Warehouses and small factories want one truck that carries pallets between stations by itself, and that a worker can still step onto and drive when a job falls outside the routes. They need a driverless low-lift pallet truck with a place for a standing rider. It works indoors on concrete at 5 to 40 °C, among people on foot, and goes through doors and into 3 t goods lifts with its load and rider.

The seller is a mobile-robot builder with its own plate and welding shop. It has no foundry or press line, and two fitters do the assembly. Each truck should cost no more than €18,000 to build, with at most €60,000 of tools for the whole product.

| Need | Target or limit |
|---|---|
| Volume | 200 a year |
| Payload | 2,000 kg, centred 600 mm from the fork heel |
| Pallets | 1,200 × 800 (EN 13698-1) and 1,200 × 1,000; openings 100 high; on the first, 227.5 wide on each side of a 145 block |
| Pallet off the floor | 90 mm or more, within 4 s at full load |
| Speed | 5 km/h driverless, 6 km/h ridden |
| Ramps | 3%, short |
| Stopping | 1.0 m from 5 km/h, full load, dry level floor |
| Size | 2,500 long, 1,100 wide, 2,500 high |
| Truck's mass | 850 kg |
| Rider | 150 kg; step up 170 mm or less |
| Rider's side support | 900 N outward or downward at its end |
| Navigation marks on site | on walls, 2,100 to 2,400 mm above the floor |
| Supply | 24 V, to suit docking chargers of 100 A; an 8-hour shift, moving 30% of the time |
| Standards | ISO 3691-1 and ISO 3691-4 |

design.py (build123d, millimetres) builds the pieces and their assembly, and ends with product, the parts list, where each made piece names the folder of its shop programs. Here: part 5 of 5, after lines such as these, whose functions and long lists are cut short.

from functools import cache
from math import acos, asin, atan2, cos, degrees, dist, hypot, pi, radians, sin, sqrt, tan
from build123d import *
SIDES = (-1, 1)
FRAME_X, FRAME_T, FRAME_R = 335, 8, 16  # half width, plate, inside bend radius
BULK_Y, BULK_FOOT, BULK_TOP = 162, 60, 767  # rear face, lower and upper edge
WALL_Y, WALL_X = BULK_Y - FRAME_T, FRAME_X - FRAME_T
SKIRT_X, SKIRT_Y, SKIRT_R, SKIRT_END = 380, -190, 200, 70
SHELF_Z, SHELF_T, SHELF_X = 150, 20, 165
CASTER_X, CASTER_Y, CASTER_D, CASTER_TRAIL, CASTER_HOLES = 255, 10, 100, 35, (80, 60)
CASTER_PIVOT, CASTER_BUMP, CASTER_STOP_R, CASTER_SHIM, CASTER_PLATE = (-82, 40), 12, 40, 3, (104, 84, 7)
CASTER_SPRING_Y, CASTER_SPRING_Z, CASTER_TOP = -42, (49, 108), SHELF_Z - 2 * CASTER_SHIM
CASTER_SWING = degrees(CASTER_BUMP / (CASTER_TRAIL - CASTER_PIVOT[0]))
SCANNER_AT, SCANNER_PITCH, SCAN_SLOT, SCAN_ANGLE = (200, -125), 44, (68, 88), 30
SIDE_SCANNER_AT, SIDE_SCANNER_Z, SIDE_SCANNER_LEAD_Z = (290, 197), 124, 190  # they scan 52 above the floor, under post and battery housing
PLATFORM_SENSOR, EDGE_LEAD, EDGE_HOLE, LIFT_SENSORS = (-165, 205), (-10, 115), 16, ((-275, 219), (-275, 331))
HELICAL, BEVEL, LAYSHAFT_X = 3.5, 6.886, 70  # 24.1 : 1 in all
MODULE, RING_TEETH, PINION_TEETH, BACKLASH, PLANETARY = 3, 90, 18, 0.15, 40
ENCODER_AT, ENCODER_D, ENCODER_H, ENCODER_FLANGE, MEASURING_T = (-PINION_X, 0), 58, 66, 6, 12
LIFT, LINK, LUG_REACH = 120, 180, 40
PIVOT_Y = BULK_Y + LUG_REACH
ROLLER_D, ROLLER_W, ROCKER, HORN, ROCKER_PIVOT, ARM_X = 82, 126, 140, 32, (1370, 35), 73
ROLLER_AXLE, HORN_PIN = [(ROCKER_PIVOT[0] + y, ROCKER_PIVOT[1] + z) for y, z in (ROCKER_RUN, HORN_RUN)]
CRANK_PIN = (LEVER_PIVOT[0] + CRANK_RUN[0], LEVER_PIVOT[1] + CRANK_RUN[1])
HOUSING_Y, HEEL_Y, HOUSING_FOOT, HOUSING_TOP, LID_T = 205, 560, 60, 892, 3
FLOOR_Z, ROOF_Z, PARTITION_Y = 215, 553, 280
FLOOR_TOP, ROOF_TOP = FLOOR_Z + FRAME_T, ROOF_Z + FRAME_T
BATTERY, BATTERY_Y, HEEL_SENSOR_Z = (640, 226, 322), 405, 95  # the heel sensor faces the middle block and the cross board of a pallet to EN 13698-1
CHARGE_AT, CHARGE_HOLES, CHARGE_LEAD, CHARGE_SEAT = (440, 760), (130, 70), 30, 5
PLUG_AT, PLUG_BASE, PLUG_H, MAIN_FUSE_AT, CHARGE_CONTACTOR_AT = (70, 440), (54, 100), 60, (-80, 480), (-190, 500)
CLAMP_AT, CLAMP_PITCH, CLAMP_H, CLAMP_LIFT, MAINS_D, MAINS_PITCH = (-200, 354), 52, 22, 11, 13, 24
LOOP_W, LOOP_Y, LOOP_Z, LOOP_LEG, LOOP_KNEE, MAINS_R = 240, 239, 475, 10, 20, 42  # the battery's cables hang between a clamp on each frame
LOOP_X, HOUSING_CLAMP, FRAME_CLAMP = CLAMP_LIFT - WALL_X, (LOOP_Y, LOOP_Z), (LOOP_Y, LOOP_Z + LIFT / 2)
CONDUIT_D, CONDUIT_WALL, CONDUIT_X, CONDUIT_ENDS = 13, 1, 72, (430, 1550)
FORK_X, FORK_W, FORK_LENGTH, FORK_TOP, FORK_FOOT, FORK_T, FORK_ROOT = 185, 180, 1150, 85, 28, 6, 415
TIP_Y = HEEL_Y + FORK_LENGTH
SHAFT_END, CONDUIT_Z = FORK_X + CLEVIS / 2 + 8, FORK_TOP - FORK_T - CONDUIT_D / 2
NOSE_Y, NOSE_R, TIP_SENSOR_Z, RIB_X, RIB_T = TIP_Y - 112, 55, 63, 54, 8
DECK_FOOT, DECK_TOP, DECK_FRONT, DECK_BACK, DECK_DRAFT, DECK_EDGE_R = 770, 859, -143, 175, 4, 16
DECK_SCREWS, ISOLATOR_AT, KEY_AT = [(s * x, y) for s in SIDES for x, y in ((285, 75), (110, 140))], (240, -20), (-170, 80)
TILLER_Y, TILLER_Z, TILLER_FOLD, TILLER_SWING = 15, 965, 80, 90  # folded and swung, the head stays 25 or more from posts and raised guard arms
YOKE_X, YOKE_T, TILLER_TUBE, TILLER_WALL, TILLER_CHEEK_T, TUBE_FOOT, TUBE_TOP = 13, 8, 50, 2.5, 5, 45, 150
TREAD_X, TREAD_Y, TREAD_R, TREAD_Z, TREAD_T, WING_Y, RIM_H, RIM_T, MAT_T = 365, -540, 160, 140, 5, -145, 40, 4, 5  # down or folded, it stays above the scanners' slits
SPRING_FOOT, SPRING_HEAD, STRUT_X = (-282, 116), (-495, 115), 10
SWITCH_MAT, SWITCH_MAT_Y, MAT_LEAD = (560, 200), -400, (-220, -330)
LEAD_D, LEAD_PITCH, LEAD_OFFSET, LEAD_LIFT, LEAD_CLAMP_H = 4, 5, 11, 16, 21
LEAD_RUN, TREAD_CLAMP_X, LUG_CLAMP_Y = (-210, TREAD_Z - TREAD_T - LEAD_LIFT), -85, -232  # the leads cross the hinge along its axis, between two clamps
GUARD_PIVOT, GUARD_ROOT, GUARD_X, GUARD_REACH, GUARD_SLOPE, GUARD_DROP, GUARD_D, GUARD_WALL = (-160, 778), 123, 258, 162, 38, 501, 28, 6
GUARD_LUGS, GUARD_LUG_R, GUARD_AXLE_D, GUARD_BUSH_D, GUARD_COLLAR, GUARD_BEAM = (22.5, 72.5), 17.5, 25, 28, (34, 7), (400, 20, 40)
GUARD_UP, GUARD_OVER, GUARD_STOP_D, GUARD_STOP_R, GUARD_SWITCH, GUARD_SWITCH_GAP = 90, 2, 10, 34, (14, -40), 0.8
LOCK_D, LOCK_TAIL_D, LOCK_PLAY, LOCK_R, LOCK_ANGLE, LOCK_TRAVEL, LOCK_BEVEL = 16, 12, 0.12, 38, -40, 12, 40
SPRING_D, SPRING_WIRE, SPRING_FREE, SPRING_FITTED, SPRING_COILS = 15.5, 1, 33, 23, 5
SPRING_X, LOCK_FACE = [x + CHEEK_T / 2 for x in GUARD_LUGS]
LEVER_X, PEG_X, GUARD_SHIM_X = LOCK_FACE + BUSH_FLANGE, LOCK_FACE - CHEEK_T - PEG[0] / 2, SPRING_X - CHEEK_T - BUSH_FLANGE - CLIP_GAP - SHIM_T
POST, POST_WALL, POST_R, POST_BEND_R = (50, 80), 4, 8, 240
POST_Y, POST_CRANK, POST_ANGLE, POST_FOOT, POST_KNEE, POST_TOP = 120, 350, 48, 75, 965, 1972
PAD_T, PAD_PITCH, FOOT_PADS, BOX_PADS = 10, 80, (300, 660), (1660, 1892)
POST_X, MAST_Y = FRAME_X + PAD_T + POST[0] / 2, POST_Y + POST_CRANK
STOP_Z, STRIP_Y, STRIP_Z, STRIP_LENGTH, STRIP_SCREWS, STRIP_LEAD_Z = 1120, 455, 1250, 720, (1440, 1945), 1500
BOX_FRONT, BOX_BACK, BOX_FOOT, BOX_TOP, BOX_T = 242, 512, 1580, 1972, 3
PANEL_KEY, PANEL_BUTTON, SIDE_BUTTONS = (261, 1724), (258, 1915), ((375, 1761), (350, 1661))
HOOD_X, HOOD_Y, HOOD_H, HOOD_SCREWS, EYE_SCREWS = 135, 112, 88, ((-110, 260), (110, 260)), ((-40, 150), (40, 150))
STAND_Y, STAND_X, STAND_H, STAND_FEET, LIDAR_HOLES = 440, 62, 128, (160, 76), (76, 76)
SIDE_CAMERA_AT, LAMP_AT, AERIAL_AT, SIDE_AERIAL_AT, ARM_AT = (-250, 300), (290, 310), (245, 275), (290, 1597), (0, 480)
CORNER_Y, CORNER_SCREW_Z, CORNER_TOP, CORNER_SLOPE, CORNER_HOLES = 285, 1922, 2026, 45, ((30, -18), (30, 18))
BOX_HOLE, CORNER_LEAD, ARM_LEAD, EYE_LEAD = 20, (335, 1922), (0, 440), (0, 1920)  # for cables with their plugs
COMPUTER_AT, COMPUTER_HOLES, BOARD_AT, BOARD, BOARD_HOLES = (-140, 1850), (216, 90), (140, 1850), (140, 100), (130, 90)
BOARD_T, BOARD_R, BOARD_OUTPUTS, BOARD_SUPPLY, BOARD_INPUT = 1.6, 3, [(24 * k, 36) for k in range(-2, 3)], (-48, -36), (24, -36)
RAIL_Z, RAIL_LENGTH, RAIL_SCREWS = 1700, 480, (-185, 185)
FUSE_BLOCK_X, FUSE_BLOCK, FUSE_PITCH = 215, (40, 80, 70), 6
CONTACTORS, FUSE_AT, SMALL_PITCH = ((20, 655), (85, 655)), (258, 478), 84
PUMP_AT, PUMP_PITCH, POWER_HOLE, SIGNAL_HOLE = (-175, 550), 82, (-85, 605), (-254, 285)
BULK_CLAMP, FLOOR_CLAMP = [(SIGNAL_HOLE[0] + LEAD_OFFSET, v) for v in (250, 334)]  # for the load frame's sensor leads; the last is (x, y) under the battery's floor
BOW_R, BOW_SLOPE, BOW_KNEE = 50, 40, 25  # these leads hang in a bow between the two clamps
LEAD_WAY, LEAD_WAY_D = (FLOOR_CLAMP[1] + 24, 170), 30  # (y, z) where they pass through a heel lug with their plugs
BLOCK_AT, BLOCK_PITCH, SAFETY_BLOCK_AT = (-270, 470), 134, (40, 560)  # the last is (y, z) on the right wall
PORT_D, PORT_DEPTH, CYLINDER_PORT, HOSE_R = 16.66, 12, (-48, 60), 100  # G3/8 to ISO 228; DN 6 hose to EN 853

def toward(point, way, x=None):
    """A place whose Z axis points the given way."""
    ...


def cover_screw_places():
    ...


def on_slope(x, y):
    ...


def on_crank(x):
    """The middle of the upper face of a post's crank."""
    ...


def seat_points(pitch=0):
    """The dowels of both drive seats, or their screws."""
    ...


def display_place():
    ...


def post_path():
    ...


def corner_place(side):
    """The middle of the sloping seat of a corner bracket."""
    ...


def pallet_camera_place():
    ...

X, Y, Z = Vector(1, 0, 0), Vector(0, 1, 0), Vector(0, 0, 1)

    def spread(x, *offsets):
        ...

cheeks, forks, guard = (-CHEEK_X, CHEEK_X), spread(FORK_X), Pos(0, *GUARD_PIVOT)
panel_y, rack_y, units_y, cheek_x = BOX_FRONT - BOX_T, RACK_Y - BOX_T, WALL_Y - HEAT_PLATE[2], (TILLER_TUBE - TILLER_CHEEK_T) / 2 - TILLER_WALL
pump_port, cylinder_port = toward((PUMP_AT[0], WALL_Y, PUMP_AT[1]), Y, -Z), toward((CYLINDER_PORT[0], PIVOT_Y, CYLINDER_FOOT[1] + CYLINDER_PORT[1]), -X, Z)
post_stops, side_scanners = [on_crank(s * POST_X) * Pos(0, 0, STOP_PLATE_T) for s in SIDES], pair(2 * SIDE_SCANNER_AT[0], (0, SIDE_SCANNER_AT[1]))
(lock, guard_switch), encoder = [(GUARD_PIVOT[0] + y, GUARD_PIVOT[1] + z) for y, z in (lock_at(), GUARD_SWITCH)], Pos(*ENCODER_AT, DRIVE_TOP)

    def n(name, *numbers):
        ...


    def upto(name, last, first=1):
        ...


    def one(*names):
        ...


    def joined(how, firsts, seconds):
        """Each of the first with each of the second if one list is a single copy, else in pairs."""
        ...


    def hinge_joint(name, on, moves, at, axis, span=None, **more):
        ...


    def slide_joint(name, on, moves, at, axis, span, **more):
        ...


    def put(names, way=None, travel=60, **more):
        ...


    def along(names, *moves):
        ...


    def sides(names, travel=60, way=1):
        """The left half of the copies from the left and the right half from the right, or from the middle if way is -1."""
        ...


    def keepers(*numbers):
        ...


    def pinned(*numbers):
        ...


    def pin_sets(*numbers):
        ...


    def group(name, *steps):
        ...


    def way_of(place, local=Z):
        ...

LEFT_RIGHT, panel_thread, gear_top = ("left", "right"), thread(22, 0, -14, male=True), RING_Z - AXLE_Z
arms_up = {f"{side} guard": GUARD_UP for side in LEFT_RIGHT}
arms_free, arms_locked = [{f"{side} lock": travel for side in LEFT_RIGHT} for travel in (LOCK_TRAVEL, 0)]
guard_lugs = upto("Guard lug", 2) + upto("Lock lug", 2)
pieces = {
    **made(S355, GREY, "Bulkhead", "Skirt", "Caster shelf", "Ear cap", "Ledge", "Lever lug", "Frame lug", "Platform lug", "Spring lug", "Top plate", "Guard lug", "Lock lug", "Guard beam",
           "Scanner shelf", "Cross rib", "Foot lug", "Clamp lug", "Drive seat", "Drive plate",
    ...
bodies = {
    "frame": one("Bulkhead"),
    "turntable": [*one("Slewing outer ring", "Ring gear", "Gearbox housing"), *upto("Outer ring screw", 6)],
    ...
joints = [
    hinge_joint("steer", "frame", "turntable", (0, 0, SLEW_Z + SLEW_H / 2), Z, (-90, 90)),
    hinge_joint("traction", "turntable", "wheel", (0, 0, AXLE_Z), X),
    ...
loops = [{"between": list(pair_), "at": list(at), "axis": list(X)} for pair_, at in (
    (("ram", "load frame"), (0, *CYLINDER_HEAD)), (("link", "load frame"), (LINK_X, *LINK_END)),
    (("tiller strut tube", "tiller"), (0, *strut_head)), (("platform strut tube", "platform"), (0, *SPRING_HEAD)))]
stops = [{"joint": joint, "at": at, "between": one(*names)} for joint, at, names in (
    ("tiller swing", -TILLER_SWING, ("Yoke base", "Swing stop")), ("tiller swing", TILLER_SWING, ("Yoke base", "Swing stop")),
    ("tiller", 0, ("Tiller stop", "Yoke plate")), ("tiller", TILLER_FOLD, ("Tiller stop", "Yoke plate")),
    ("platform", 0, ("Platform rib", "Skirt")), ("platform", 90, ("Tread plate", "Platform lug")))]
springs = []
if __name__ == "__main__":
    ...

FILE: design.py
    for k, side, s in zip((1, 2), LEFT_RIGHT, SIDES):
        x, both, (caster_x, caster_y) = forks[k - 1], (2 * k - 1, 2 * k), seat_points()[k - 1]
        bodies |= {
            f"{side} caster": [*n("Caster fork", k), *n("Caster spring", k)], f"{side} caster arm": n("Caster arm", k), f"{side} caster wheel": n("Caster wheel", k),
            f"{side} bar": [*n("Push bar", k), *n("Bar stud", k), *n("Bar nut", k), *n("Bar eye", k), *n("Horn eye", k), *n("Pivot bush", 4 + k, 6 + k)],
            f"{side} rocker": [*n("Rocker bridge", k), *n("Roller axle", k), *n("Roller spacer", k), *pin_sets(6 + k),
                               *[c for name in ("Rocker arm", "Rocker horn", "Rocker bush", "Roller inner ring", "Roller washer", "Axle set screw") for c in n(name, *both)]],
            f"{side} roller": [*n("Load roller", k), *n("Roller outer ring", *both)],
            f"{side} guard": [*one(f"{side.capitalize()} guard tube"), *n("Pad screw", *both), *[f"{name}-{k}" for name in ("Guard axle", "Guard lever", "Guard pad", "Guard plug", "Guard shim", "Guard clip")]],
            f"{side} lock": [*n("Lock bolt", k), *n("Lock peg", k)],
        }
        joints += [
            hinge_joint(f"{side} caster", "frame", f"{side} caster", (caster_x, caster_y, 125), Z),
            hinge_joint(f"{side} caster arm", f"{side} caster", f"{side} caster arm", (caster_x, caster_y + CASTER_PIVOT[0], CASTER_PIVOT[1]), X, (0, CASTER_SWING)),
            hinge_joint(f"{side} caster wheel", f"{side} caster arm", f"{side} caster wheel", (caster_x, caster_y + CASTER_TRAIL, CASTER_D / 2), X),
            hinge_joint(f"{side} bar", "lever", f"{side} bar", (x, *CRANK_PIN), X),
            hinge_joint(f"{side} rocker", "load frame", f"{side} rocker", (x, *ROCKER_PIVOT), X),
            hinge_joint(f"{side} roller", f"{side} rocker", f"{side} roller", (x, *ROLLER_AXLE), X),
            slide_joint(f"{side} lock", "frame", f"{side} lock", (s * GUARD_LUGS[1], *lock), -X * s, (0, LOCK_TRAVEL)),
            hinge_joint(f"{side} guard", "frame", f"{side} guard", (s * GUARD_LUGS[1], *GUARD_PIVOT), -X, (0, GUARD_UP + GUARD_OVER), after={f"{side} lock": LOCK_TRAVEL},
                        holds_by=[*n("Lock bolt", k), *n("Guard lever", k)]),
        ]
        loops.append({"between": [f"{side} bar", f"{side} rocker"], "at": [x, *HORN_PIN], "axis": list(X)})
        stops += [{"joint": f"{side} guard", "at": at, "between": [*n("Guard lever", k), *n("Guard stop", i)]} for at, i in zip((0, GUARD_UP + GUARD_OVER), both)]
        stops += [{"joint": f"{side} lock", "at": at, "between": [*n("Lock peg", k), *other]} for at, other in ((0, n("Lock lug", k)), (LOCK_TRAVEL, one("Tiller surround")))]
        stops += [{"joint": f"{side} caster arm", "at": at, "between": [*n("Caster arm", k), *n("Caster fork", k)]} for at in (0, CASTER_SWING)]
        springs += [{"copy": f"Guard spring-{k}", "from": ["frame", [s * SPRING_X, *lock]], "to": [f"{side} lock", [s * (SPRING_X + SPRING_FITTED), *lock]]},
                    {"copy": f"Caster spring-{k}", **{end: [f"{side} {body}", [caster_x, caster_y + CASTER_SPRING_Y, z]] for end, body, z in zip(("from", "to"), ("caster arm", "caster"), CASTER_SPRING_Z)}}]

    # Welds are MIG fillets: 5 mm throat on frames and linkage, 7 mm on both sides of the rocker horns, bevelled and filled at the bar eyes and guard tubes, 3 mm all round the guard levers' outer faces; box, brackets and conduits are stitched.
    # Screws, studs and plain nuts get medium threadlocker; they stay removable, so it is not listed as glue
    joins = [
        *joined("weld", one("Bulkhead"), [*upto("Caster shelf", 2), *upto("Scanner shelf", 2), *upto("Ear cap", 2), *upto("Ledge", 2), *upto("Lever lug", 2), *upto("Frame lug", 4), *upto("Cross rib", 2), *upto("Foot lug", 2), *one("Clamp lug")]),
        *joined("weld", upto("Caster shelf", 2), upto("Drive seat", 2)), *[j for rib in upto("Cross rib", 2) for j in joined("weld", [rib], upto("Lever lug", 2) + upto("Foot lug", 2))],
        *joined("weld", one("Skirt"), [*upto("Caster shelf", 2), *upto("Ear cap", 2), *upto("Platform lug", 2), *one("Spring lug")]),
        *joined("weld", one("Top plate"), [*guard_lugs, *one("Guard beam")]), *joined("weld", one("Guard beam"), guard_lugs),
        *joined("weld", upto("Guard axle", 2), one("Left guard tube", "Right guard tube")), *joined("weld", upto("Guard axle", 2), upto("Guard lever", 2)),
        *joined("weld", one("Cross shaft"), upto("Lift lever", 4)), *joined("weld", one("Link tube"), upto("Upper link", 2)),
        *joined("weld", upto("Bar stud", 2), upto("Bar eye", 2)), *joined("weld", upto("Push bar", 2), upto("Horn eye", 2)),
        *joined("weld", upto("Rocker bridge", 2), upto("Rocker arm", 4)), *joined("weld", upto("Rocker bridge", 2), upto("Rocker horn", 4)),
        *joined("weld", one("Battery housing"), [*one("Battery floor", "Battery roof", "Partition"), *upto("Heel lug", 2), *upto("Heel gusset", 4), *upto("Link lug", 4), *upto("Fork", 2), *n("Ledge", 3, 4)]),
        *joined("weld", one("Battery floor"), [*one("Partition"), *upto("Heel lug", 2), *upto("Heel gusset", 4), *upto("Head rib", 2)]),
        *joined("weld", one("Partition"), [*upto("Head rib", 2), *one("Battery roof")]),
        *[j for name, count in (("Fork nose", 2), ("Fork stiffener", 4), ("Heel lug", 2), ("Heel gusset", 4), ("Fork conduit", 2)) for j in joined("weld", upto("Fork", 2), upto(name, count))],
        *joined("weld", one("Yoke base"), [*one("Tiller spindle"), *upto("Yoke plate", 2)]), *joined("weld", one("Tiller arm"), upto("Tiller cheek", 2)),
        *joined("weld", one("Tread plate"), [*one("Platform rim", "Tread lug"), *upto("Platform rib", 4)]),
        *joined("weld", one("Left post", "Right post"), upto("Post pad", 8)),
        *joined("weld", one("Box wrap"), one("Left box side", "Right box side", "Box frame")), *joined("weld", one("Box frame"), one("Left box side", "Right box side")),
        *joined("weld", one("Camera hood"), upto("Hood cheek", 2)), *joined("weld", one("Camera mast"), one("Mast foot", "Mast head")),
        *joined("press", upto("Pivot bush", 14), [*upto("Lever lug", 2), *upto("Heel lug", 2), *upto("Bar eye", 2), *upto("Horn eye", 2), *n("Upper link", 1, 2, 1, 2), *upto("Platform lug", 2)]),
        *joined("press", upto("Rocker bush", 4), upto("Rocker arm", 4)), *joined("press", upto("Roller outer ring", 4), upto("Load roller", 2)),
        *joined("press", upto("Seat dowel", 2), upto("Drive seat", 2)), *joined("press", [*n("Neck outer ring", 2), *one("Swing stop")], one("Tiller neck")),
        *joined("press", upto("Neck inner ring", 2), one("Tiller spindle")), *joined("press", one("Tiller stop"), upto("Tiller cheek", 2)),
        *joined("press", one("Strut foot pin"), upto("Yoke plate", 2)), *joined("press", one("Strut head pin"), one("Tiller arm")),
        *joined("press", upto("Post cap", 2), one("Left post", "Right post")), *joined("press", upto("Guard plug", 2), one("Left guard tube", "Right guard tube")),
        *joined("press", upto("Guard stop", 4), upto("Lock lug", 2)), *joined("press", upto("Inner guard bush", 2) + upto("Outer guard bush", 2), guard_lugs), *joined("press", upto("Rocker pin", 4), upto("Fork", 2)),
        *joined("press", upto("Clinch nut", 10) + upto("Rack spacer", 4), one("Box wrap")), *joined("press", upto("Clinch nut", 14, 11), one("Left box side", "Right box side")),
        *joined("press", upto("Clinch nut", 20, 15), one("Box frame")), *joined("press", upto("Clinch nut", 24, 21), upto("Corner bracket", 2)),
        *joined("press", upto("Clinch nut", 30, 25), one("Mounting plate")), *joined("press", upto("Clinch nut", 33, 31), one("Tiller arm")),
        *joined("snap", upto("Pin clip", 16), upto("Linkage pin", 16)), *joined("snap", upto("Rocker clip", 8), upto("Rocker pin", 4)), *joined("snap", one("Tiller clip"), one("Tiller pin")),
        *joined("snap", upto("Guard clip", 2), upto("Guard axle", 2)),
        *joined("snap", [*upto("Blanking plug", 2), *one("Charge grommet")], one("Battery housing")), *joined("snap", one("Display", "Isolator collar"), one("Tiller surround", "Deck")),
        *joined("snap", one("Safety controller", "Network switch", "Wi-Fi client", "DC converter", "Fuse block") + upto("End clamp", 2), one("DIN rail")),
        *joined("snap", upto("Foot grommet", 2) + upto("Head grommet", 2), one("Left post", "Right post") * 2), *joined("snap", upto("Wall grommet", 2) + upto("Scanner grommet", 2), one("Bulkhead")),
        *joined("snap", one("Mast grommet", "Skirt grommet"), one("Box wrap", "Skirt")), *joined("press", upto("Shaft plug", 2), one("Cross shaft")),
        *joined("snap", upto("Box grommet", 5), one("Left box side", "Right box side", "Box wrap", "Box wrap", "Box panel")), *joined("press", upto("Spindle bush", 2), one("Tiller spindle")),
        *joined("glue", one("Tread mat", "Switch mat", "Bumper edge"), one("Tread plate", "Tread plate", "Platform rim")),
    ]

    def fork_groups(k):
        """The push bar, rocker and roller of one fork, put together on the bench."""
        a, b = 2 * k - 1, 2 * k
        return [
            group(f"fork {k}", put(n("Fork", k)), put(n("Fork conduit", k), -Z), put(n("Fork stiffener", a, b), -Z), put(n("Fork nose", k), Y, 130), put([*n("Heel lug", k), *n("Heel gusset", a, b)], Z)),
            group(f"adjuster {k}", put(n("Bar eye", k)), put(n("Bar stud", k), Y), put(n("Pivot bush", 4 + k), X), put(n("Bar nut", k), Y, 70)),
            group(f"bar {k}", put(n("Push bar", k)), put(n("Horn eye", k), Y), put(n("Pivot bush", 6 + k), X), put([f"@adjuster {k}"], -Y)),
            group(f"roller {k}", put(n("Load roller", k)), put(n("Roller spacer", k), X, 120), *[put([*n("Roller outer ring", i), *n("Roller inner ring", i)], X * s) for i, s in zip((a, b), SIDES)]),
            group(f"rocker {k}", put(n("Rocker bridge", k)), put(n("Rocker horn", a, b), Z), *sides(n("Rocker arm", a, b)), *sides(n("Rocker bush", a, b)),
                  put([f"@roller {k}"], Y, 90), put(n("Roller washer", a, b), Y), put(n("Roller axle", k), X, 170), put(n("Axle set screw", a, b), Y), put([f"@bar {k}"], -Y), *keepers(6 + k), *pinned(6 + k)),
        ]

    def guard_steps(k):
        s, both, name = SIDES[k - 1], (2 * k - 1, 2 * k), f"{LEFT_RIGHT[k - 1].capitalize()} guard tube"
        return [
            group(f"guard {k}", put(n("Guard axle", k)), put(n("Guard lever", k), -X * s, 100), put(one(name), X * s), put(n("Guard pad", k), -Z, 330), put(n("Guard plug", k), -Z), put(n("Pad screw", *both), X)),
            put([f"@guard {k}"], X * s, 200), along(n("Guard shim", k), -X * s * 9, -Y * 80), put(n("Guard clip", k), -Y),
        ]

    order = [
        # drive frame
        put(one("Bulkhead")), put(upto("Caster shelf", 2), -Y, 300), put(upto("Drive seat", 2), Z), put(one("Skirt"), -Y, 300), put(upto("Ear cap", 2), Z), put(upto("Ledge", 2), Z),
        put([*upto("Cross rib", 2), *upto("Frame lug", 4), *upto("Scanner shelf", 2), *one("Clamp lug")], Y), put([*upto("Lever lug", 2), *upto("Foot lug", 2)], Y), put([*upto("Platform lug", 2), *one("Spring lug")], -Y),
        *sides(n("Pivot bush", 1, 2), 30), *sides(n("Pivot bush", 13, 14), 30), *keepers(9, 10, 13), put(upto("Seat dowel", 2), Z), put(n("Caster shim", 1, 2), -Z, 160), put(n("Caster shim", 3, 4), -Z, 160),
        *[put([f"Caster {part}-{k}" for part in ("plate", "fork", "arm", "spring", "wheel")], -Z, 160) for k in (1, 2)], put(upto("Caster screw", 8), -Z, 140),
        put(upto("Low scanner", 4), -Z, 110), put(upto("Scanner screw", 4) + upto("Side scanner screw", 4), Z), put(upto("Photo sensor", 2), Y), put(n("Photo sensor", 3), -Y, 70),
        put(upto("Sensor nut", 2), Y), along(n("Sensor nut", 3), Y * 70, Z * 250),
        # posts
        *[group(f"stop {k}", put(n("Stop plate", k)), put(n("Stop button", k), way_of(on_crank(0))), put(n("Panel nut", 6 + k), -way_of(on_crank(0)))) for k in (1, 2)],
        *[group(f"{side} post", put(one(f"{side.capitalize()} post")), put(upto("Post pad", 4 * k, 4 * k - 3), -X * s), put(n("Post cap", k), Z), put([f"@stop {k}"], way_of(on_crank(0))),
                put(n("Stop screw", 2 * k - 1, 2 * k), way_of(on_crank(0))), put(n("Light strip", k), X * s), put(n("Strip screw", 2 * k - 1, 2 * k), X * s)) for k, side, s in zip((1, 2), LEFT_RIGHT, SIDES)],
        put(["@left post"], -X), put(["@right post"], X), *[along(upto("Post screw", 4 * k, 4 * k - 3), -X * s * 60, Z * 560) for k, s in zip((1, 2), SIDES)],
        *[along(n("Foot grommet", k), -X * s * 60, Z * 200) for k, s in zip((1, 2), SIDES)], put(upto("Wall grommet", 2) + upto("Scanner grommet", 2), Y), put(one("Skirt grommet"), -Y),
        put(n("Lead clamp", 2), -X), put(n("Lead clamp screw", 2), -X),
        put(one("Sensor block"), -Y), put(n("Unit screw", 15, 16), -Y), put(one("Safety block"), -X), put(n("Unit screw", 17, 18), -X),
        # drive unit
        group("motor", put(one("Traction stator", "Traction rotor")), put(n("Shaft key", 3, 4), X)), group("servo", put(one("Servo stator", "Servo rotor")), put(n("Shaft key", 2), X + Y)),
        group("drive unit", put(one("Gearbox housing", "Gearbox output", "Gearbox layshaft", "Gearbox input")), put(one("Wheel rim", "Drive tyre"), -X, 180), put(upto("Wheel bolt", 5), -X),
              put(one("Ring gear"), Z), put(one("Slewing outer ring", "Slewing inner ring"), Z), put(upto("Outer ring screw", 6), Z), put(one("Drive plate"), Z),
              put(upto("Inner ring screw", 6), Z), put(one("Steering encoder", "Measuring gear"), Z, 80), put(upto("Encoder bolt", 4), Z, 40), put(["@motor"], Z, 80), put(upto("Motor screw", 4), Z, 40),
              put(one("Brake magnet", "Brake disc"), Z, 90), put(upto("Brake screw", 3), Z, 80), put(one("Motor encoder"), Z), put(upto("Encoder screw", 2), Z),
              put(one("Steering gearbox", "Steering output", "Steering sun"), Z, 90), put(upto("Steering screw", 4), Z, 40), put(["@servo"], Z), put(upto("Servo screw", 4), Z, 30),
              put(one("Shaft key"), way_of(Rot(0, 0, 180 / PINION_TEETH), X), 20), put(one("Steering pinion"), -Z, 24), put(one("Pinion washer"), -Z, 20), put(one("Pinion screw"), -Z, 30)),
        put(["@drive unit"], Z, 800), put(upto("Seat screw", 4), Z),
        # power electrics and hydraulics
        group("controllers", put(one("Heat plate")), put([*one("Traction controller", "Steering controller", "Fuse holder"), *upto("Contactor", 2)], -Y), put(upto("Unit screw", 14), -Y)),
        along(["@controllers"], -X * 12, Z * 400), put(upto("Heat plate screw", 4), -Y, 25), put(one("Power pack"), Z, 400), put([*upto("Pump bolt", 2), *one("Hose elbow")], Y),
        # linkage and load frame
        group("levers", put(one("Cross shaft")), *sides(n("Lift lever", 2, 3), 90), *sides(n("Lift lever", 1, 4)), *keepers(*range(1, 7))),
        put(["@levers"], Y, 80), *sides(upto("Shaft plug", 2), 20), *pinned(1, 2),
        group("links", put(one("Link tube")), *sides(upto("Upper link", 2)), *sides(n("Pivot bush", 9, 11, 10, 12))), put(["@links"], Y, 80), *pinned(9, 10),
        put(one("Cylinder barrel", "Cylinder rod"), Y, 80), *pinned(13), put(one("Burst valve"), -X),
        *fork_groups(1), *fork_groups(2),
        group("load frame", put(one("Battery housing")), put(["@fork 1"], -Z, 200), put(["@fork 2"], -Z, 200), put(one("Battery floor", "Battery roof"), -Y, 360), put(one("Partition"), -Y, 360),
              put(upto("Head rib", 2), -Y), put([*upto("Link lug", 4), *n("Ledge", 3, 4)], -Y, 360), *sides(n("Pivot bush", 3, 4), 30, -1), *keepers(11, 12, 14),
              put(["@rocker 1"], -Z, 90), put(["@rocker 2"], -Z, 90), put(upto("Rocker shim", 4), -Z, 40), *[put(n("Rocker pin", i), X * s, 50) for i, s in zip(range(1, 5), SIDES * 2)], put(upto("Rocker clip", 8), -Z, 30),
              put(upto("Photo sensor", 6, 4), Y, 70), along(upto("Sensor nut", 6, 4), -Y * 62, -Z * 160), put(one("Charge grommet"), X), put(one("Charge contacts"), -X), put(upto("Contact screw", 4), -X),
              put(one("Main fuse", "Charge contactor", "Cable clamp"), Z, 340), put([*upto("Roof screw", 4), *upto("Clamp screw", 2)], Z, 340),
              put(n("Cable clamp", 2), X), put(n("Clamp screw", 3, 4), X), put(one("Triple lead clamp"), -Z), put(n("Lead clamp screw", 3), -Z)),
        # the loops' fixed ends are clamped as the load frame is brought up
        put(n("Cable clamp", 3), -X, 40), put(n("Clamp screw", 5, 6), -X, 40), put(n("Triple lead clamp", 2), Y), put(n("Lead clamp screw", 4), Y),
        put(["@load frame"], Y, 300), *pinned(3, 4, 5, 6, 11, 12, 14), *sides(upto("Blanking plug", 2)),
        # tiller and guard arms on the top plate
        group("yoke", put(one("Yoke base")), put(one("Tiller spindle"), -Z), put(upto("Yoke plate", 2), Z)),
        group("neck", put(one("Tiller neck")), put(one("Swing stop"), Z), put([*n("Neck outer ring", 2), *n("Neck inner ring", 2)], Z), put(one("Neck spacer"), -Z, 80), put(one("Neck outer ring", "Neck inner ring"), -Z)),
        group("tiller arm", put(one("Tiller arm")), along(n("Clinch nut", 31, 32), -Y * 10, Z * 40), along(n("Clinch nut", 33), Y * 10, Z * 40), put(upto("Tiller cheek", 2), -Z), put(one("Tiller stop"), X)),
        group("top", put(one("Top plate")), put(one("Guard beam"), -Z), put(guard_lugs, Z, 90), *sides(upto("Outer guard bush", 2), 20), *sides(upto("Guard stop", 4), 32), *sides(upto("Guard switch", 2), 34),
              *[along(n(name, k), -X * s * 17, -Y * 60) for name in ("Inner guard bush", "Switch nut") for k, s in zip((1, 2), SIDES)],
              put(upto("Guard spring", 2), -Y), *sides(upto("Lock bolt", 2), 80), put(upto("Lock peg", 2), -Y), put(one("Isolator"), -Z, 110), put(upto("Isolator screw", 2), Z),
              put(["@neck"], Z), put(upto("Neck screw", 4), Z), put(["@yoke"], Z, 140), put(one("Spindle shim"), -Z), put(one("Spindle nut"), -Z),
              put(one("Angle sensor", "Angle rotor"), -Z), put(upto("Sensor screw", 2), -Z), put(one("Rotor set screw"), X), put(n("Spindle bush", 1), -Z), put(n("Spindle bush", 2), Z, 120),
              put(one("Tiller strut tube", "Tiller strut rod"), Z), put(one("Strut foot pin"), X), put(upto("Deck spacer", 4), Z)),
        put(["@top"], Z), put(upto("Ledge screw", 4), Z, 40), put(one("Drive cover"), -Y, 250), *[put(n(name, k), way_of(p), 30) for k, p in enumerate(cover_screw_places(), 1) for name in ("Cover washer", "Cover screw")],
        *guard_steps(1), *guard_steps(2),
        group("surround", put(one("Tiller surround")), put(one("Display", "Display glass"), way_of(display_place()))), put(["@surround"], -Y, 120), put(upto("Surround screw", 2), -Y, 30),
        group("deck", put(one("Deck")), put(one("Isolator collar"), way_of(on_slope(0, 0))), put(n("Key switch", 1), Z), put(n("Panel nut", 1), -Z, 40)),
        put(["@deck"], Z, 310), put(one("Isolator knob"), Z), put(upto("Cover washer", 8, 5), Z, 30), put(upto("Cover screw", 8, 5), Z, 30), put(one("Tiller boot"), Z, 260), put(upto("Boot screw", 2), Z),
        put(one("Tiller switch"), X), put(upto("Switch screw", 2), X), put(["@tiller arm"], Z, 180), put(one("Tiller pin"), X), put(one("Tiller clip"), Z * -1, 12), put(one("Strut head pin"), X),
        put([*one("Tiller head", "Tiller keypad", "Belly button"), *upto("Throttle wing", 2)], Z), put(upto("Head screw", 2), Y), put(n("Head screw", 3), -Y),
        # platform
        group("platform", put(one("Tread plate")), put([*upto("Platform rib", 4), *one("Tread lug", "Platform rim")], -Z, 80), *keepers(15, 16), put(one("Tread mat", "Switch mat"), Z), put(one("Bumper edge"), -Y, 450),
              put(one("Lead clamp"), -Z), put(one("Lead clamp screw"), -Z)),
        put(["@platform"], -Y, 120), *pinned(15, 16), put(one("Platform strut tube", "Platform strut rod"), -Z), put(upto("Shoulder screw", 2), -X, 40),
        # control box
        group("lidar", put(one("Lidar stand")), put(one("Navigation lidar"), Z), put(upto("Stand screw", 4), -Z)),
        group("mast", put(one("Camera mast")), put(one("Mast foot"), -Z), put(one("Mast head"), Z), put(one("Beacon base", "Beacon dome"), Z), put(one("Top camera"), Z), put(upto("Mast screw", 4), -Z, 30),
              put(one("Speaker"), -X), put(upto("Speaker screw", 2), X)),
        group("wrap", put(one("Box wrap")), along(upto("Clinch nut", 8), -Z * 20, -Y * 300), along(n("Clinch nut", 9, 10), Z * 20, -Y * 300), put(upto("Rack spacer", 4), Y)),
        group("front", put(one("Box frame")), put(upto("Clinch nut", 20, 15), Y)),
        *[group(f"side {k}", put(one(f"{side.capitalize()} box side")), put(n("Clinch nut", 9 + 2 * k, 10 + 2 * k), -X * s)) for k, side, s in zip((1, 2), LEFT_RIGHT, SIDES)],
        *[group(f"bracket {k}", put(n("Corner bracket", k)), put(n("Clinch nut", 19 + 2 * k, 20 + 2 * k), -way_of(corner_place(s)), 40)) for k, s in zip((1, 2), SIDES)],
        group("box", put(["@wrap"]), *sides(["@side 1", "@side 2"]), put(["@front"], -Y),
              put(n("Box grommet", 1), -X), put(n("Box grommet", 2), X), put([*n("Box grommet", 3), *one("Mast grommet")], Z), put(n("Box grommet", 4), -Z),
              put(one("Lamp base", "Green tier", "Red tier", "Lamp cap"), Z), along(n("Panel nut", 6), -Z * 70, -X * 40, -Y * 120), put([*n("Push button", 2), *n("Stop button", 3)], X), along(n("Panel nut", 4, 5), -X * 70, -Y * 200),
              put(["@lidar"], Z), put(upto("Stand screw", 8, 5), Z, 30), put(["@mast"], Z), along(upto("Mast screw", 8, 5), -Z * 70, -Y * 120),
              put(one("Side camera", "Top aerial"), Z), put(upto("Camera screw", 2), Z, 20), put(one("Side aerial"), -X),
              along(n("Aerial nut", 1), -Z * 70, -Y * 100), along(n("Aerial nut", 2), X * 70, Z * 60, -Y * 100),
              put(one("Camera arm"), -Z), put(n("Camera screw", 3, 4), -Z, 20), put(one("Pallet camera"), way_of(pallet_camera_place()), 20),
              *sides(["@bracket 1", "@bracket 2"]), *sides(upto("Bracket screw", 4), 20),
              *[step for k, s in zip((1, 2), SIDES) for step in (put(n("Corner scanner", k), way_of(corner_place(s))), put(n("Corner screw", 2 * k - 1, 2 * k), way_of(corner_place(s))))]),
        put(["@box"], -Y, 200), *[along(n("Post screw", k, k + 1), X * inward, Z * up, -Y * 280) for k, inward, up in ((9, 70, 40), (11, 70, -40), (13, -70, 40), (15, -70, -40))],
        *[along(n("Head grommet", k), -X * s * 70, -Y * 280) for k, s in zip((1, 2), SIDES)],
        group("rack", put(one("Mounting plate")), put(upto("Clinch nut", 30, 25), Y), put([*one("Computer", "DIN rail"), *upto("Board spacer", 4)], -Y), put(upto("Rail screw", 6), -Y), put(one("Interface board"), -Y), put(upto("Board screw", 4), -Y),
              put(one("Safety controller", "Network switch", "Wi-Fi client", "DC converter", "Fuse block"), -Y), put(upto("End clamp", 2), -Y)),
        put(["@rack"], -Y, 280), put(upto("Rack screw", 4), -Y),
        group("panel", put(one("Box panel")), put(one("Screen", "Screen glass"), -Y), put(upto("Screen screw", 4), Y), put([*n("Key switch", 2), *n("Push button", 1)], -Y), put(n("Panel nut", 2, 3), Y), put(n("Box grommet", 5), -Y)),
        put(["@panel"], -Y), put(upto("Panel screw", 6), -Y),
        group("hood", put(one("Camera hood")), put(upto("Hood cheek", 2), -Z, 100), put(one("Obstacle camera"), -Z, 100), put(n("Hood screw", 3, 4), Z)),
        put(["@hood"], -Y), put(upto("Hood screw", 2), Z, 30),
        # the battery goes in last, as in service
        put(one("Battery"), -X, 680), put(upto("Battery bolt", 2), X), put(one("Battery door"), -X), put(upto("Door screw", 6), -X), put(one("Battery plug"), Z, 360), put(upto("Plug screw", 2), Z, 360),
        put(one("Battery lid"), Z, 190), put(upto("Ledge screw", 8, 5), Z, 40),
    ]

    def cable(d, finish, *path):
        """A cable laid through corners (x, y, z) or (x, y, z, radius); a name among them is the body that carries those that follow, or "free" if none does."""
        body, corners = "frame", []
        for item in path:
            if isinstance(item, str):
                body = item
            else:
                corners.append((body, Vector(item[:3]), item[3] if len(item) > 3 else 3.2 * d))
        through = []
        for k, (body, here, radius) in enumerate(corners):
            before, after = (here - corners[k - 1][1]).normalized(), (corners[(k + 1) % len(corners)][1] - here).normalized()
            if k in (0, len(corners) - 1):
                ends = [(here, before if k else after)]
            else:
                leg = radius * tan(radians(before.get_angle(after)) / 2)
                ends = [(here - before * leg, before), (here + after * leg, after)] if leg > 1 else [(here, before)]
            through += [[body, [round(v, 1) for v in at], [round(v, 3) for v in way]] for at, way in ends if body != "free"]
        return {"d": d, "finish": finish, "through": through}

    def up_post(side, lane, rise=0, start=0):
        """From the drive compartment through a post into the box; lane and rise give the cable's place in the grommets."""
        x, (_, knee, shoulder, _), wall, foot, head = side * (POST_X + 2 + rise), post_path(), side * (WALL_X - 55), FOOT_PADS[1] + rise, BOX_PADS[0] + rise
        return [(wall, POST_Y + lane, foot), (x, POST_Y + lane, foot), (x, knee[0] + lane + 18, knee[1], POST_BEND_R), (x, shoulder[0] + lane + 18, shoulder[1], POST_BEND_R),
                (x, MAST_Y + lane, head), (wall - side * 20, MAST_Y + lane, head)][start:]

    def to_block(port):
        x, y, z = BLOCK_AT[0] + 13 * (port % 4 - 1.5), WALL_Y - 50 - 12 * (port // 4), BLOCK_AT[1] + 25 * (port // 4) - 40
        return ["frame", (x, y, 390), (x, y, z), (x, WALL_Y - 30, z)]

    def from_side_scanner(side):
        x, y = side * SIDE_SCANNER_AT[0], SIDE_SCANNER_AT[1]
        return [(x, y, SIDE_SCANNER_Z), (x, y, SIDE_SCANNER_LEAD_Z), (x, 115, SIDE_SCANNER_LEAD_Z)]

    def across_hinge(lane):
        """From the clamp under the tread, in a free bow, to the clamp on the spring lug, and through the skirt."""
        (y, z), x, level = LEAD_RUN, STRUT_X - LEAD_LIFT, EDGE_LEAD[1] + lane
        return [(TREAD_CLAMP_X + 8, y + lane, z), "free", (TREAD_CLAMP_X + 19, y + lane, z), (x - 38, LUG_CLAMP_Y - 28, level), "frame", (x, LUG_CLAMP_Y - 28, level),
                (x, LUG_CLAMP_Y + 8, level), (EDGE_LEAD[0], SKIRT_Y - 4, level), (EDGE_LEAD[0], -164, level)]

    def from_socket(x, z):
        """Out of the traction controller's signal socket."""
        return [(x, units_y - 65, z), (x, units_y - 91, z)]

    def from_load_frame(start, lane):
        """Across under the battery's floor and through the left heel lug to the floor's clamp, in a hanging bow that takes up the lift to the clamp on the bulkhead, and through the bulkhead."""
        x, hole_z, z, y, knee = SIGNAL_HOLE[0] + lane, SIGNAL_HOLE[1], FLOOR_Z - LEAD_LIFT, BULK_Y + LEAD_LIFT, FLOOR_CLAMP[1] - BOW_KNEE
        across, level, low = LEAD_WAY[0] - lane, LEAD_WAY[1], z - (knee - y) * tan(radians(BOW_SLOPE))
        return [(start, 395, level), (start, across, level), (x, across, level), (x, across, z), (x, knee, z, BOW_R), "frame", (x, y, low, BOW_R), (x, y, hole_z), (x, 100 + lane, hole_z)]

    def battery_loop(lane):
        """From the roof, under the upper link to the clamp on the side wall, in a loop that takes up the lift to the clamp on the lug, and through the bulkhead.

        The three cables hang side by side at one radius, and only the loop flexes."""
        out, back, y, radius = CLAMP_AT[0] - lane, LOOP_X + LOOP_W, LOOP_Y + lane, LOOP_W / 2 - 1
        level, low = LOOP_Z + LOOP_LEG + MAINS_R, LOOP_Z - LOOP_LEG - radius
        return [(out, y, ROOF_TOP + CLAMP_LIFT, MAINS_R), (out - MAINS_R, y, level, MAINS_R), (LOOP_X, y, level, MAINS_R), "frame", (LOOP_X, y, low, radius), (back, y, low, radius),
                (back, y, FRAME_CLAMP[1] + LOOP_KNEE, MAINS_R), (POWER_HOLE[0] + lane, y, POWER_HOLE[1], MAINS_R)]

    def from_safety(row, column):
        """Out of a port of the safety block."""
        y, z = SAFETY_BLOCK_AT[0] + 16 * (column - 1), SAFETY_BLOCK_AT[1] + 42 - 28 * row
        return [(WALL_X - 30, y, z), (WALL_X - 56, y, z)]

    def to_board(at):
        x, z = BOARD_AT[0] + at[0], BOARD_AT[1] + at[1]
        return [(x, rack_y - 70, z), (x, rack_y - 18, z)]

    def onto(x, y, z, way=1):
        """Onto the upper terminals of a unit on the rail, or onto the lower ones if way is -1."""
        return [(x, y, z + way * 30), (x, y, z)]

    def from_fuse(way):
        """Up out of a way of the fuse block, each lead above the one before."""
        x, y = FUSE_BLOCK_X + FUSE_PITCH * (way - 2.5), rack_y - 42
        return [(x, y, fuse_top), (x, y, fuse_top + 32 + FUSE_PITCH * way)]

    LEAD, PLUS, PHASE, SENSE = "black rubber", "red rubber", "orange rubber", "grey rubber"
    switch_top, switch_foot, safety_top, safety_foot, fuse_top = RAIL_Z + 58, RAIL_Z - 58, RAIL_Z + 50, RAIL_Z - 50, RAIL_Z + FUSE_BLOCK[1] / 2
    (hole_x, hole_z), (charge_y, charge_z), half, plug_side = POWER_HOLE, CHARGE_AT, MAINS_PITCH / 2, PLUG_AT[0] - PLUG_BASE[0] / 2
    hose_from, hose_to = [(place * toward((0, 0, z), way) * Pos(0, 0, 48)).position for place, z, way in ((pump_port, PIVOT_Y - WALL_Y, (1, 0, 0)), (cylinder_port, 40, (1, 0, 1)))]
    stop_backs = [[tuple((stop * Pos(0, 0, -z)).position) for z in (34, 66)] for stop in post_stops]

    # Rails
    #   Power, 24 V: battery, 350 A plug, 300 A fuse beside it, 400 A isolator and two 400 A contactors in series, in 50 mm2 cable. It carries 172 A in travel, 242 A with the pump, and 400 A for seconds.
    #   It feeds the traction controller (125 A, 250 A peak; 25 mm2 to its motor) and, through the fuse holder, the pump (70 A; 150 A fuse, 25 mm2) and the steering controller (37 A, 70 A peak; 80 A fuse, 10 mm2).
    #   Logic, 24 V, from the isolator through the fuse holder: 5 A to the traction controller, which the key switch wakes; 20 A in a twin cable up the right post to the converter, and back by the negative bar.
    #   Box, 24 V 20 A, isolated: the converter feeds the fuse block in 2 x 2.5 mm2. Each of its ways has a twin lead of 0.5 mm2: Wi-Fi client 2 A, switch 5 A, computer 5 A,
    #   safety controller with both blocks 7.5 A, screen 2 A and interface board 5 A; cameras and lidars are fed over their network cables.
    #   Charging, 24 V 100 A, in two 25 mm2 cables: contact plate, charge contactor, 125 A fuse, plug. The pads are dead until the docked charger's pilot, passed by the battery's protection, closes that contactor.
    #   The six cables that cross the lift have class 6 strands (IEC 60228) and PUR sheaths, and are rated for continuous flexing at a radius of 7.5 diameters.
    # Drivers and inputs
    #   Traction controller: motor (three phases), the encoder's first output, pump contactor, key switch; on CAN: tiller head, angle sensor, display, battery, safety block.
    #   Steering controller: servo and its absolute encoder, in one hybrid cable; CAN to the traction controller.
    #   Safety block, at the end of the right post's signal trunk: one output for each main contactor, whose mirror contacts it reads back, and a two-pole output each for the brake
    #   and the lowering solenoid, which has no other supply and opens only while the stop chain is closed and lowering is asked for;
    #   inputs: the encoder's second output (speed), the absolute steering encoder on the ring gear (wheel angle), the right side scanner, the tiller switch and both guard switches.
    #   Sensor block: both front scanners, the left side scanner, safety edge, switch mat, platform, lift, heel and tip sensors; one trunk up the left post to the safety controller.
    #   Safety controller: three stop buttons, mode key, reset and start buttons; through the safety block it opens both contactors, drops the brake and shuts the lowering valve. Its gateway passes on the computer's CAN commands.
    #   Automatic travel needs an empty mat. The wheel's angle picks the fields of all four low scanners, and beyond 10 degrees of steer the safety block allows only creep, 0.3 m/s (ISO 3691-4).
    #   Ridden, the truck needs the mat pressed and the tiller in its driving zone; full speed needs both arms locked up.
    #   On foot, with the platform folded, the short tiller doesn't lead the truck: it only creeps, and the front scanners stay on and stop it 100 mm before a guard pad reaches the walker.
    #   Interface board, switched by the safety controller: light strips, beacon, speaker and stack lamp. There is no fan.
    cables = [
        # battery and charging
        cable(MAINS_D, PLUS, "load frame", (plug_side, 462, 596), (-52, 502, 596)),
        cable(MAINS_D, PLUS, "load frame", (-108, 458, 597), (-130, 458, 597), (CLAMP_AT[0] - half, 458, 572), *battery_loop(half), (hole_x + half, 116, hole_z), (hole_x + half, 116, 748),
              (256, 116, 748), (256, 45, 707), (256, 6, 707)),
        cable(MAINS_D, LEAD, "load frame", (plug_side, 413, 572), (0, 408, 572), (CLAMP_AT[0] + half, 408, 572), *battery_loop(-half), (hole_x - half, 81, hole_z), (hole_x - half, 81, 737), (230, 81, 737), (230, 81, 693)),
        cable(5, SENSE, "load frame", (plug_side, 424, 572), (CLAMP_AT[0], 422, 572), *battery_loop(0), (hole_x, 142, hole_z), (hole_x, 125, 560), (60, 108, 560), (130, 66, 560), *from_socket(180, 560)[::-1]),
        cable(9, PLUS, "load frame", (-FRAME_X - 4, charge_y + 6, charge_z + 2), (-208, charge_y + 6, charge_z + 2), (-208, 500, 630)), cable(9, PLUS, "load frame", (-164, 500, 625), (-108, 502, 599)),
        cable(9, LEAD, "load frame", (-FRAME_X - 4, charge_y - 6, charge_z + 2), (PLUG_AT[0], charge_y - 6, charge_z + 2), (PLUG_AT[0], charge_y - 6, FLOOR_TOP + BATTERY[2] + PLUG_H)),
        cable(4, SENSE, "load frame", (-FRAME_X - 4, charge_y, charge_z - 8), (-240, charge_y, charge_z - 8), (-190, 440, 605), (-190, 472, 605)),
        cable(4, SENSE, "load frame", (-175, 472, 605), (-175, 440, 612), (0, 440, 612), (20, 440, 590), (plug_side, 440, 590)),
        # power
        cable(MAINS_D, PLUS, (216, -2, 707), (120, -2, 707), (27, 78, 674)), cable(MAINS_D, PLUS, (28, 81, 637), (77, 81, 637)), cable(MAINS_D, PLUS, (93, 81, 673), (162, 81, 685)),
        cable(9, PLUS, (164, 79, 679), (138, 78, 650), (138, 78, 532), (210, 80, 532), (236, 106, 504)), cable(7, LEAD, (236, 81, 680), (262, 80, 660), (262, 84, 480), (272, 102, 458)),
        cable(7, PLUS, (224, -2, 700), (224, -2, 660), (236, 66, 600), (274, 70, 500), (274, 102, 500)),
        cable(7, PLUS, (226, 124, 490), (208, 96, 494), (187, 95, 503)), cable(7, LEAD, (268, 104, 460), (240, 84, 482), (150, 80, 482), (126, 94, 501)),
        cable(5, PLUS, (250, 116, 486), (250, 60, 486), (204, 50, 530), *from_socket(204, 560)[::-1]),
        cable(9, PLUS, (242, 109, 448), (242, 109, 392), (-100, 109, 392), (-108, 30, 440), (-108, 27, 690), (-160, 27, 690)), cable(9, LEAD, (230, 75, 685), (230, 44, 685), (170, 44, 724), (-90, 62, 724), (-110, 60, 640), (-128, 64, 622)),
        *[cable(9, PHASE, (200 + 34 * k, 75, 640), (200 + 34 * k, -99 - 11 * k, 640), (-25 * k, -99 - 11 * k, 640), (-25 * k, -99 - 11 * k, 600)) for k in (-1, 0, 1)],
        cable(9, PHASE, (135, 92, 452), (135, 56, 452), (155, 54, 540), (150, 68, 612), (162, 34, 612)),
        cable(13, LEAD, tuple(hose_from), (hose_from.X, PIVOT_Y, hose_to.Z + hose_to.X - hose_from.X, HOSE_R), "barrel", tuple(hose_to)),
        # safety block: traction controller, contactors, brake, both encoders, lowering solenoid, right side scanner, tiller switch and guard switches
        cable(5, SENSE, *from_safety(1, 2), (245, 56, 578), *from_socket(220, 578)[::-1]),
        cable(5, LEAD, *from_safety(0, 1), (225, 46, 612), (135, 48, 625), (100, 70, 655), (100, 89, 655)),
        cable(5, LEAD, *from_safety(0, 0), (230, 30, 655), (90, 52, 660), (40, 70, 655), (35, 89, 655)),
        cable(5, LEAD, *from_safety(1, 0), (250, -30, 658), (100, -30, 658), (58, -27, 650)),
        cable(5, SENSE, *from_safety(1, 1), (255, -45, 680), (60, -45, 680), (20, -15, 680)),
        cable(5, SENSE, *from_safety(3, 0), (258, -120, 430), (ENCODER_AT[0], -120, 400), (ENCODER_AT[0], -ENCODER_D / 2, 400)),
        cable(5, LEAD, *from_safety(3, 1), (240, 50, 545), (125, 52, 545), (60, 100, 545), (-60, 100, 545), (-104, 15, 550), (-133, 15, 550)),
        cable(5, SENSE, *from_side_scanner(1), (290, 100, 380), (271, 56, 440), *from_safety(3, 2)[::-1]),
        cable(3, SENSE, *from_safety(2, 2), (262, -60, 695), (60, -60, 700), (2.7, TILLER_Y, 706), "yoke", (2.7, TILLER_Y, 874), (2, 53, 880), (20, 53, 895), (20, 48, TILLER_Z - 46), (20, TILLER_Y + 6, TILLER_Z - 46)),
        *[cable(3, SENSE, *from_safety(2, column), (275, -80, z), (s * 40, -80, z), (s * 40, guard_switch[0], z), (s * 40, *guard_switch), (s * (LEVER_X - GUARD_SWITCH_GAP - 30), *guard_switch))
          for column, s, z in ((0, 1, 712), (1, -1, 707))],
        # traction controller: encoder, pump contactor, steering controller, angle sensor, display, key switch and tiller head
        cable(5, SENSE, *from_socket(188, 578), (145, 48, 584), (122, 32, 632), (95, 0, 676), (25, 0, 680)),
        cable(5, LEAD, *from_socket(188, 560), (120, 60, 572), (60, 100, 572), (-60, 100, 572), (-108, 45, 580), (-124, 0, 610), (-130, -10, 690), (PUMP_AT[0], -10, 690), (PUMP_AT[0], 14, 690)),
        cable(5, SENSE, *from_socket(212, 560), (212, 64, 452), (168, 64, 452), (168, 92, 452)),
        cable(5, SENSE, *from_socket(204, 578), (150, 30, 750), (34, TILLER_Y, 750)),
        cable(5, SENSE, *from_socket(212, 578), (215, 46, 660), (150, -60, 690), (0, -114, 698), (0, -114, 803), (0, -158, 812)),
        cable(5, LEAD, *from_socket(220, 560), (282, 72, 600), (282, 98, 758), (-100, 98, 758), (*KEY_AT, 754), (*KEY_AT, DECK_TOP - 34)),
        cable(5, LEAD, *from_socket(196, 578), (190, 10, 686), (70, 12, 686), (35, 13, 702), (-1.5, TILLER_Y, 702), "yoke", (-1.5, TILLER_Y, 876), (-4, 54, 885), (-4, 54, 922), (-2, 28, TILLER_Z - 22), (-2, 28, TILLER_Z), "tiller", (0, 28, 1030), (0, 27, TILLER_Z + TUBE_TOP + 25)),
        # sensors on the chassis
        *[cable(4, SENSE, (x, WALL_Y - 12, z), (x, 104, z), *to_block(port)) for port, (x, z) in enumerate(LIFT_SENSORS)],
        cable(5, SENSE, (-SCANNER_AT[0], SCANNER_AT[1], SHELF_Z), (-SCANNER_AT[0], SCANNER_AT[1], 215), (-200, 85, 215), (-290, 92, 260), *to_block(3)),
        cable(5, SENSE, (*SCANNER_AT, SHELF_Z), (*SCANNER_AT, 186), (150, -168, 186), (-150, -168, 186), (-210, -90, 186), (-210, 80, 186), (-275, 92, 250), *to_block(4)),
        cable(5, SENSE, *from_side_scanner(-1), (-295, 95, 300), *to_block(10)),
        cable(4, SENSE, *[(PLATFORM_SENSOR[0], y, PLATFORM_SENSOR[1]) for y in (SKIRT_Y + 62, 100)], (-260, 92, 260), *to_block(5)),
        *[cable(LEAD_D, SENSE, "platform", *start, *across_hinge(lane), (-135, -164, EDGE_LEAD[1] + lane), (-135, -150, 232 + lane), (-215, -70, 232 + lane), (-215, 70, 232 + lane), (-290, 80, 272 + lane), *to_block(port))
          for start, lane, port in (([(-TREAD_X, LEAD_RUN[0], 110), (-300, LEAD_RUN[0], 110), (-250, LEAD_RUN[0] + LEAD_PITCH / 2, LEAD_RUN[1])], LEAD_PITCH / 2, 6),
                                    ([(*MAT_LEAD, TREAD_Z - TREAD_T - 4), (*MAT_LEAD, 116), (MAT_LEAD[0], LEAD_RUN[0] - LEAD_PITCH / 2, LEAD_RUN[1])], -LEAD_PITCH / 2, 9))],
        cable(4, SENSE, "load frame", (0, HEEL_Y - 62, HEEL_SENSOR_Z), (0, 440, HEEL_SENSOR_Z), *from_load_frame(0, 0), *to_block(2)),
        *[cable(4, SENSE, "load frame", (s * FORK_X, TIP_Y - 63, TIP_SENSOR_Z), (s * FORK_X, 1615, TIP_SENSOR_Z), (x, 1575, CONDUIT_Z), (x, 395, CONDUIT_Z),
                *from_load_frame(x, LEAD_PITCH * s), *to_block(port)) for s, x, port in zip(SIDES, spread(FORK_X - CONDUIT_X), (7, 8))],
        # trunks in the posts
        cable(8, PLUS, (272, 124, FUSE_AT[1] + 33), *up_post(1, 5), (200, 450, 1608), *onto(140, 450, RAIL_Z - 62, -1)),
        cable(7, SENSE, *from_safety(0, 2), *up_post(1, -4, -3), (215, 410, 1612), *onto(-75, 410, safety_foot, -1)),
        cable(7, SENSE, (BLOCK_AT[0], 130, BLOCK_AT[1] + 58), *up_post(-1, 5), (-215, 470, 1618), *onto(-155, 470, safety_foot, -1)),
        *[cable(4, LEAD, *back, *up_post(s, -5, 4, 3), (s * 225, 425, 1620), *onto(x, 425, safety_foot, -1)) for s, back, x in zip(SIDES, stop_backs, (-140, -90))],
        # in the box: supplies, network, buttons
        cable(8, PLUS, *onto(150, 478, RAIL_Z + 62)[::-1], (FUSE_BLOCK_X, 478, 1792), (FUSE_BLOCK_X, 478, fuse_top)),
        *[cable(4, PLUS, *from_fuse(way), *rest) for way, rest in enumerate((
            onto(55, 480, switch_top), onto(5, 465, switch_top), [(-20, 450, 1810), (-40, 450, 1810)], [(100, 410, 1792), *onto(-70, 410, safety_top)],
            [(100, 340, 1790), (100, 281, 1790)], to_board(BOARD_SUPPLY)))],
        cable(5, SENSE, (-40, 485, 1820), (-20, 485, 1820), (-20, 485, switch_top)), cable(5, SENSE, *onto(-10, 440, switch_foot, -1)[::-1], *onto(35, 440, switch_foot, -1)),
        cable(5, SENSE, *onto(-70, 470, safety_foot, -1)[::-1], *onto(-30, 470, switch_foot, -1)), cable(6, LEAD, (-100, 281, 1800), (-100, 390, 1800), (-100, 410, 1768), (-100, 460, 1768), (-100, 460, 1790)),
        cable(5, LEAD, *onto(-85, 402, safety_top)[::-1], (60, 385, 1800), *to_board(BOARD_INPUT)),
        *[cable(4, LEAD, start, bend, (200, y, 1780), (x, y, 1780), *onto(x, 402, safety_top)) for start, bend, x in (
            ((PANEL_KEY[0], panel_y + 34, PANEL_KEY[1]), (PANEL_KEY[0], 320, PANEL_KEY[1]), -115), ((PANEL_BUTTON[0], panel_y + 34, PANEL_BUTTON[1]), (PANEL_BUTTON[0], 295, PANEL_BUTTON[1]), -128),
            ((FRAME_X - 34, *SIDE_BUTTONS[0]), (270, *SIDE_BUTTONS[0]), -141), ((FRAME_X - 34, *SIDE_BUTTONS[1]), (270, *SIDE_BUTTONS[1]), -154)) for y in [395 + 0.4 * x]],
        # lidars, cameras and aerials
        cable(6, SENSE, (0, STAND_Y, BOX_TOP + STAND_H), (0, STAND_Y, switch_top)),
        cable(4, SENSE, (-42, 305, 2176), (-28, 305, 2176), (-28, 305, 2140), (-24, 314, 2112), (-24, 314, 2060), (-23, 308, 1990), (-23, 308, 1900), *onto(-22, 422, switch_top)),
        cable(5, SENSE, (*SIDE_CAMERA_AT, BOX_TOP), (*SIDE_CAMERA_AT, 1935), (-50, 380, 1900), *onto(-30, 422, switch_top)),
        cable(5, SENSE, (0, HOOD_Y + 60, EYE_LEAD[1]), (0, 330, EYE_LEAD[1]), *onto(-6, 422, switch_top)),
        *[cable(4, SENSE, (s * 400, CORNER_Y + 30, 1976), (s * 400, CORNER_Y + 55, 1976), (s * 372, *CORNER_LEAD), (s * 280, *CORNER_LEAD), (s * 40, 370, 1880), *onto(x, 422, switch_top))
          for s, x in zip(SIDES, (-38, 4))],
        cable(3, LEAD, (*AERIAL_AT, BOX_TOP - 12), (*AERIAL_AT, 1942), (190, 330, 1935), *onto(50, 430, switch_top)),
        cable(3, LEAD, (12 - FRAME_X, *SIDE_AERIAL_AT), (-200, *SIDE_AERIAL_AT), (55, 340, 1600), *onto(55, 430, switch_foot, -1)),
        cable(4, "#a02838 rubber", (*ARM_LEAD, switch_foot), (*ARM_LEAD, 1545), (-4, 462, 1515), (-68, 462, 1386), (48, 463, 1386), (108, 446, 1352), (115, 465, 1339)),
        # service lead
        cable(6, LEAD, *onto(-22, 422, switch_foot, -1)[::-1], (-200, 345, 1605), (-270, 375, 1605), (-270, 450, 1770), (-200, 460, 1765), (-200, 460, 1790)),
        # lamps and speaker
        cable(4, LEAD, (-POST_X - POST[0] / 2, STRIP_Y, STRIP_LEAD_Z), (-POST_X, STRIP_Y, STRIP_LEAD_Z), *up_post(-1, 0, 7, 4), (-250, 330, 1900), (40, 385, 1900), *to_board(BOARD_OUTPUTS[0])),
        cable(4, LEAD, (POST_X + POST[0] / 2, STRIP_Y, STRIP_LEAD_Z), (POST_X, STRIP_Y, STRIP_LEAD_Z), *up_post(1, 0, 7, 4), (250, 400, 1870), *to_board(BOARD_OUTPUTS[4])),
        cable(4, LEAD, (-14, 305, 2160), (-14, 305, 2140), (-16, 296, 2112), (-16, 296, 2060), (-17, 302, 1990), (-17, 302, 1935), *to_board(BOARD_OUTPUTS[1])),
        cable(3, LEAD, (-40, 305, 2088), (-26, 305, 2088), (-24, 295, 2072), (-22, 301, 1990), (-22, 301, 1945), *to_board(BOARD_OUTPUTS[2])),
        cable(5, LEAD, (*LAMP_AT, BOX_TOP - 14), (*LAMP_AT, 1900), *to_board(BOARD_OUTPUTS[3])),
    ]

    wheel_ratio, steer_ratio = HELICAL * BEVEL, PLANETARY * RING_TEETH / PINION_TEETH
    product = {
        "name": "Autonomous ride-on pallet truck, 2 t",
        "yearly": 200,
        "pieces": pieces, "bodies": bodies, "joins": joins, "joints": joints, "stops": stops, "loops": loops, "cables": cables, "order": order,
        "couples": [
            {"follows": "layshaft", "drive": "traction", "ratio": -BEVEL, "between": one("Gearbox layshaft", "Gearbox output"), "unit": True},
            {"follows": "traction rotor", "drive": "layshaft", "ratio": -HELICAL, "between": one("Gearbox input", "Gearbox layshaft"), "unit": True},
            {"follows": "pinion", "drive": "steer", "ratio": -RING_TEETH / PINION_TEETH, "between": one("Steering pinion", "Ring gear")},
            {"follows": "measuring gear", "drive": "steer", "ratio": -RING_TEETH / PINION_TEETH, "between": one("Measuring gear", "Ring gear")},
            {"follows": "servo rotor", "drive": "pinion", "ratio": PLANETARY, "between": one("Steering sun", "Steering output"), "unit": True},
        ],
        "springs": springs,
        "rolls": {"along": list(Y), "wheels": [["traction", "Drive tyre-1"], *[[f"{side} {joint}", f"{name}-{k}"] for k, side in enumerate(LEFT_RIGHT, 1) for joint, name in (("roller", "Load roller"), ("caster wheel", "Caster wheel"))]]},
        "drives": [
            {"joint": "traction", "by": one("Traction stator", "Traction rotor"), "rated": round(7.1 * wheel_ratio * 0.92), "peak": 320, "speed": round(3350 * 6 / wheel_ratio), "brake": True, "with": "steer"},
            {"joint": "steer", "by": one("Servo stator", "Servo rotor"), "rated": round(2.39 * steer_ratio * 0.9), "peak": 800, "speed": 3000 * 6 / steer_ratio},
            {"joint": "lift", "by": one("Cylinder barrel", "Cylinder rod"), "rated": 27400, "peak": 31400, "speed": 39, "brake": True},
        ],
        "tools": [{"on": "Fork-2", "at": [0, HEEL_Y + 600, FORK_TOP], "payload_kg": 2000}],
        "carries": [{"on": upto("Fork", 2), "newtons": 19620}, {"on": one("Tread mat", "Switch mat"), "newtons": 1470}],
        "show": [{"move": {"roll": 700}, "seconds": 1.5}, {"move": {"lift": LIFT}, "seconds": 1.5}, {"move": {"steer": 60, "tiller swing": 45}, "seconds": 0.7}, {"move": {"steer": 0, "tiller swing": 0}, "seconds": 0.7},
                 {"move": {"roll": 0}, "seconds": 1.5}, {"move": {"lift": 0}, "seconds": 1.2}, {"move": arms_free, "seconds": 0.2}, {"move": {**arms_up, "tiller": 50}, "seconds": 0.9},
                 {"move": arms_locked, "seconds": 0.2}],
        "spec": {"grams": 770000, "volts": 24, "size": [None, None, 2270],
                 "loads": [{"on": "Guard pad-2", "newtons": 900, "way": list(X)}]},
    }
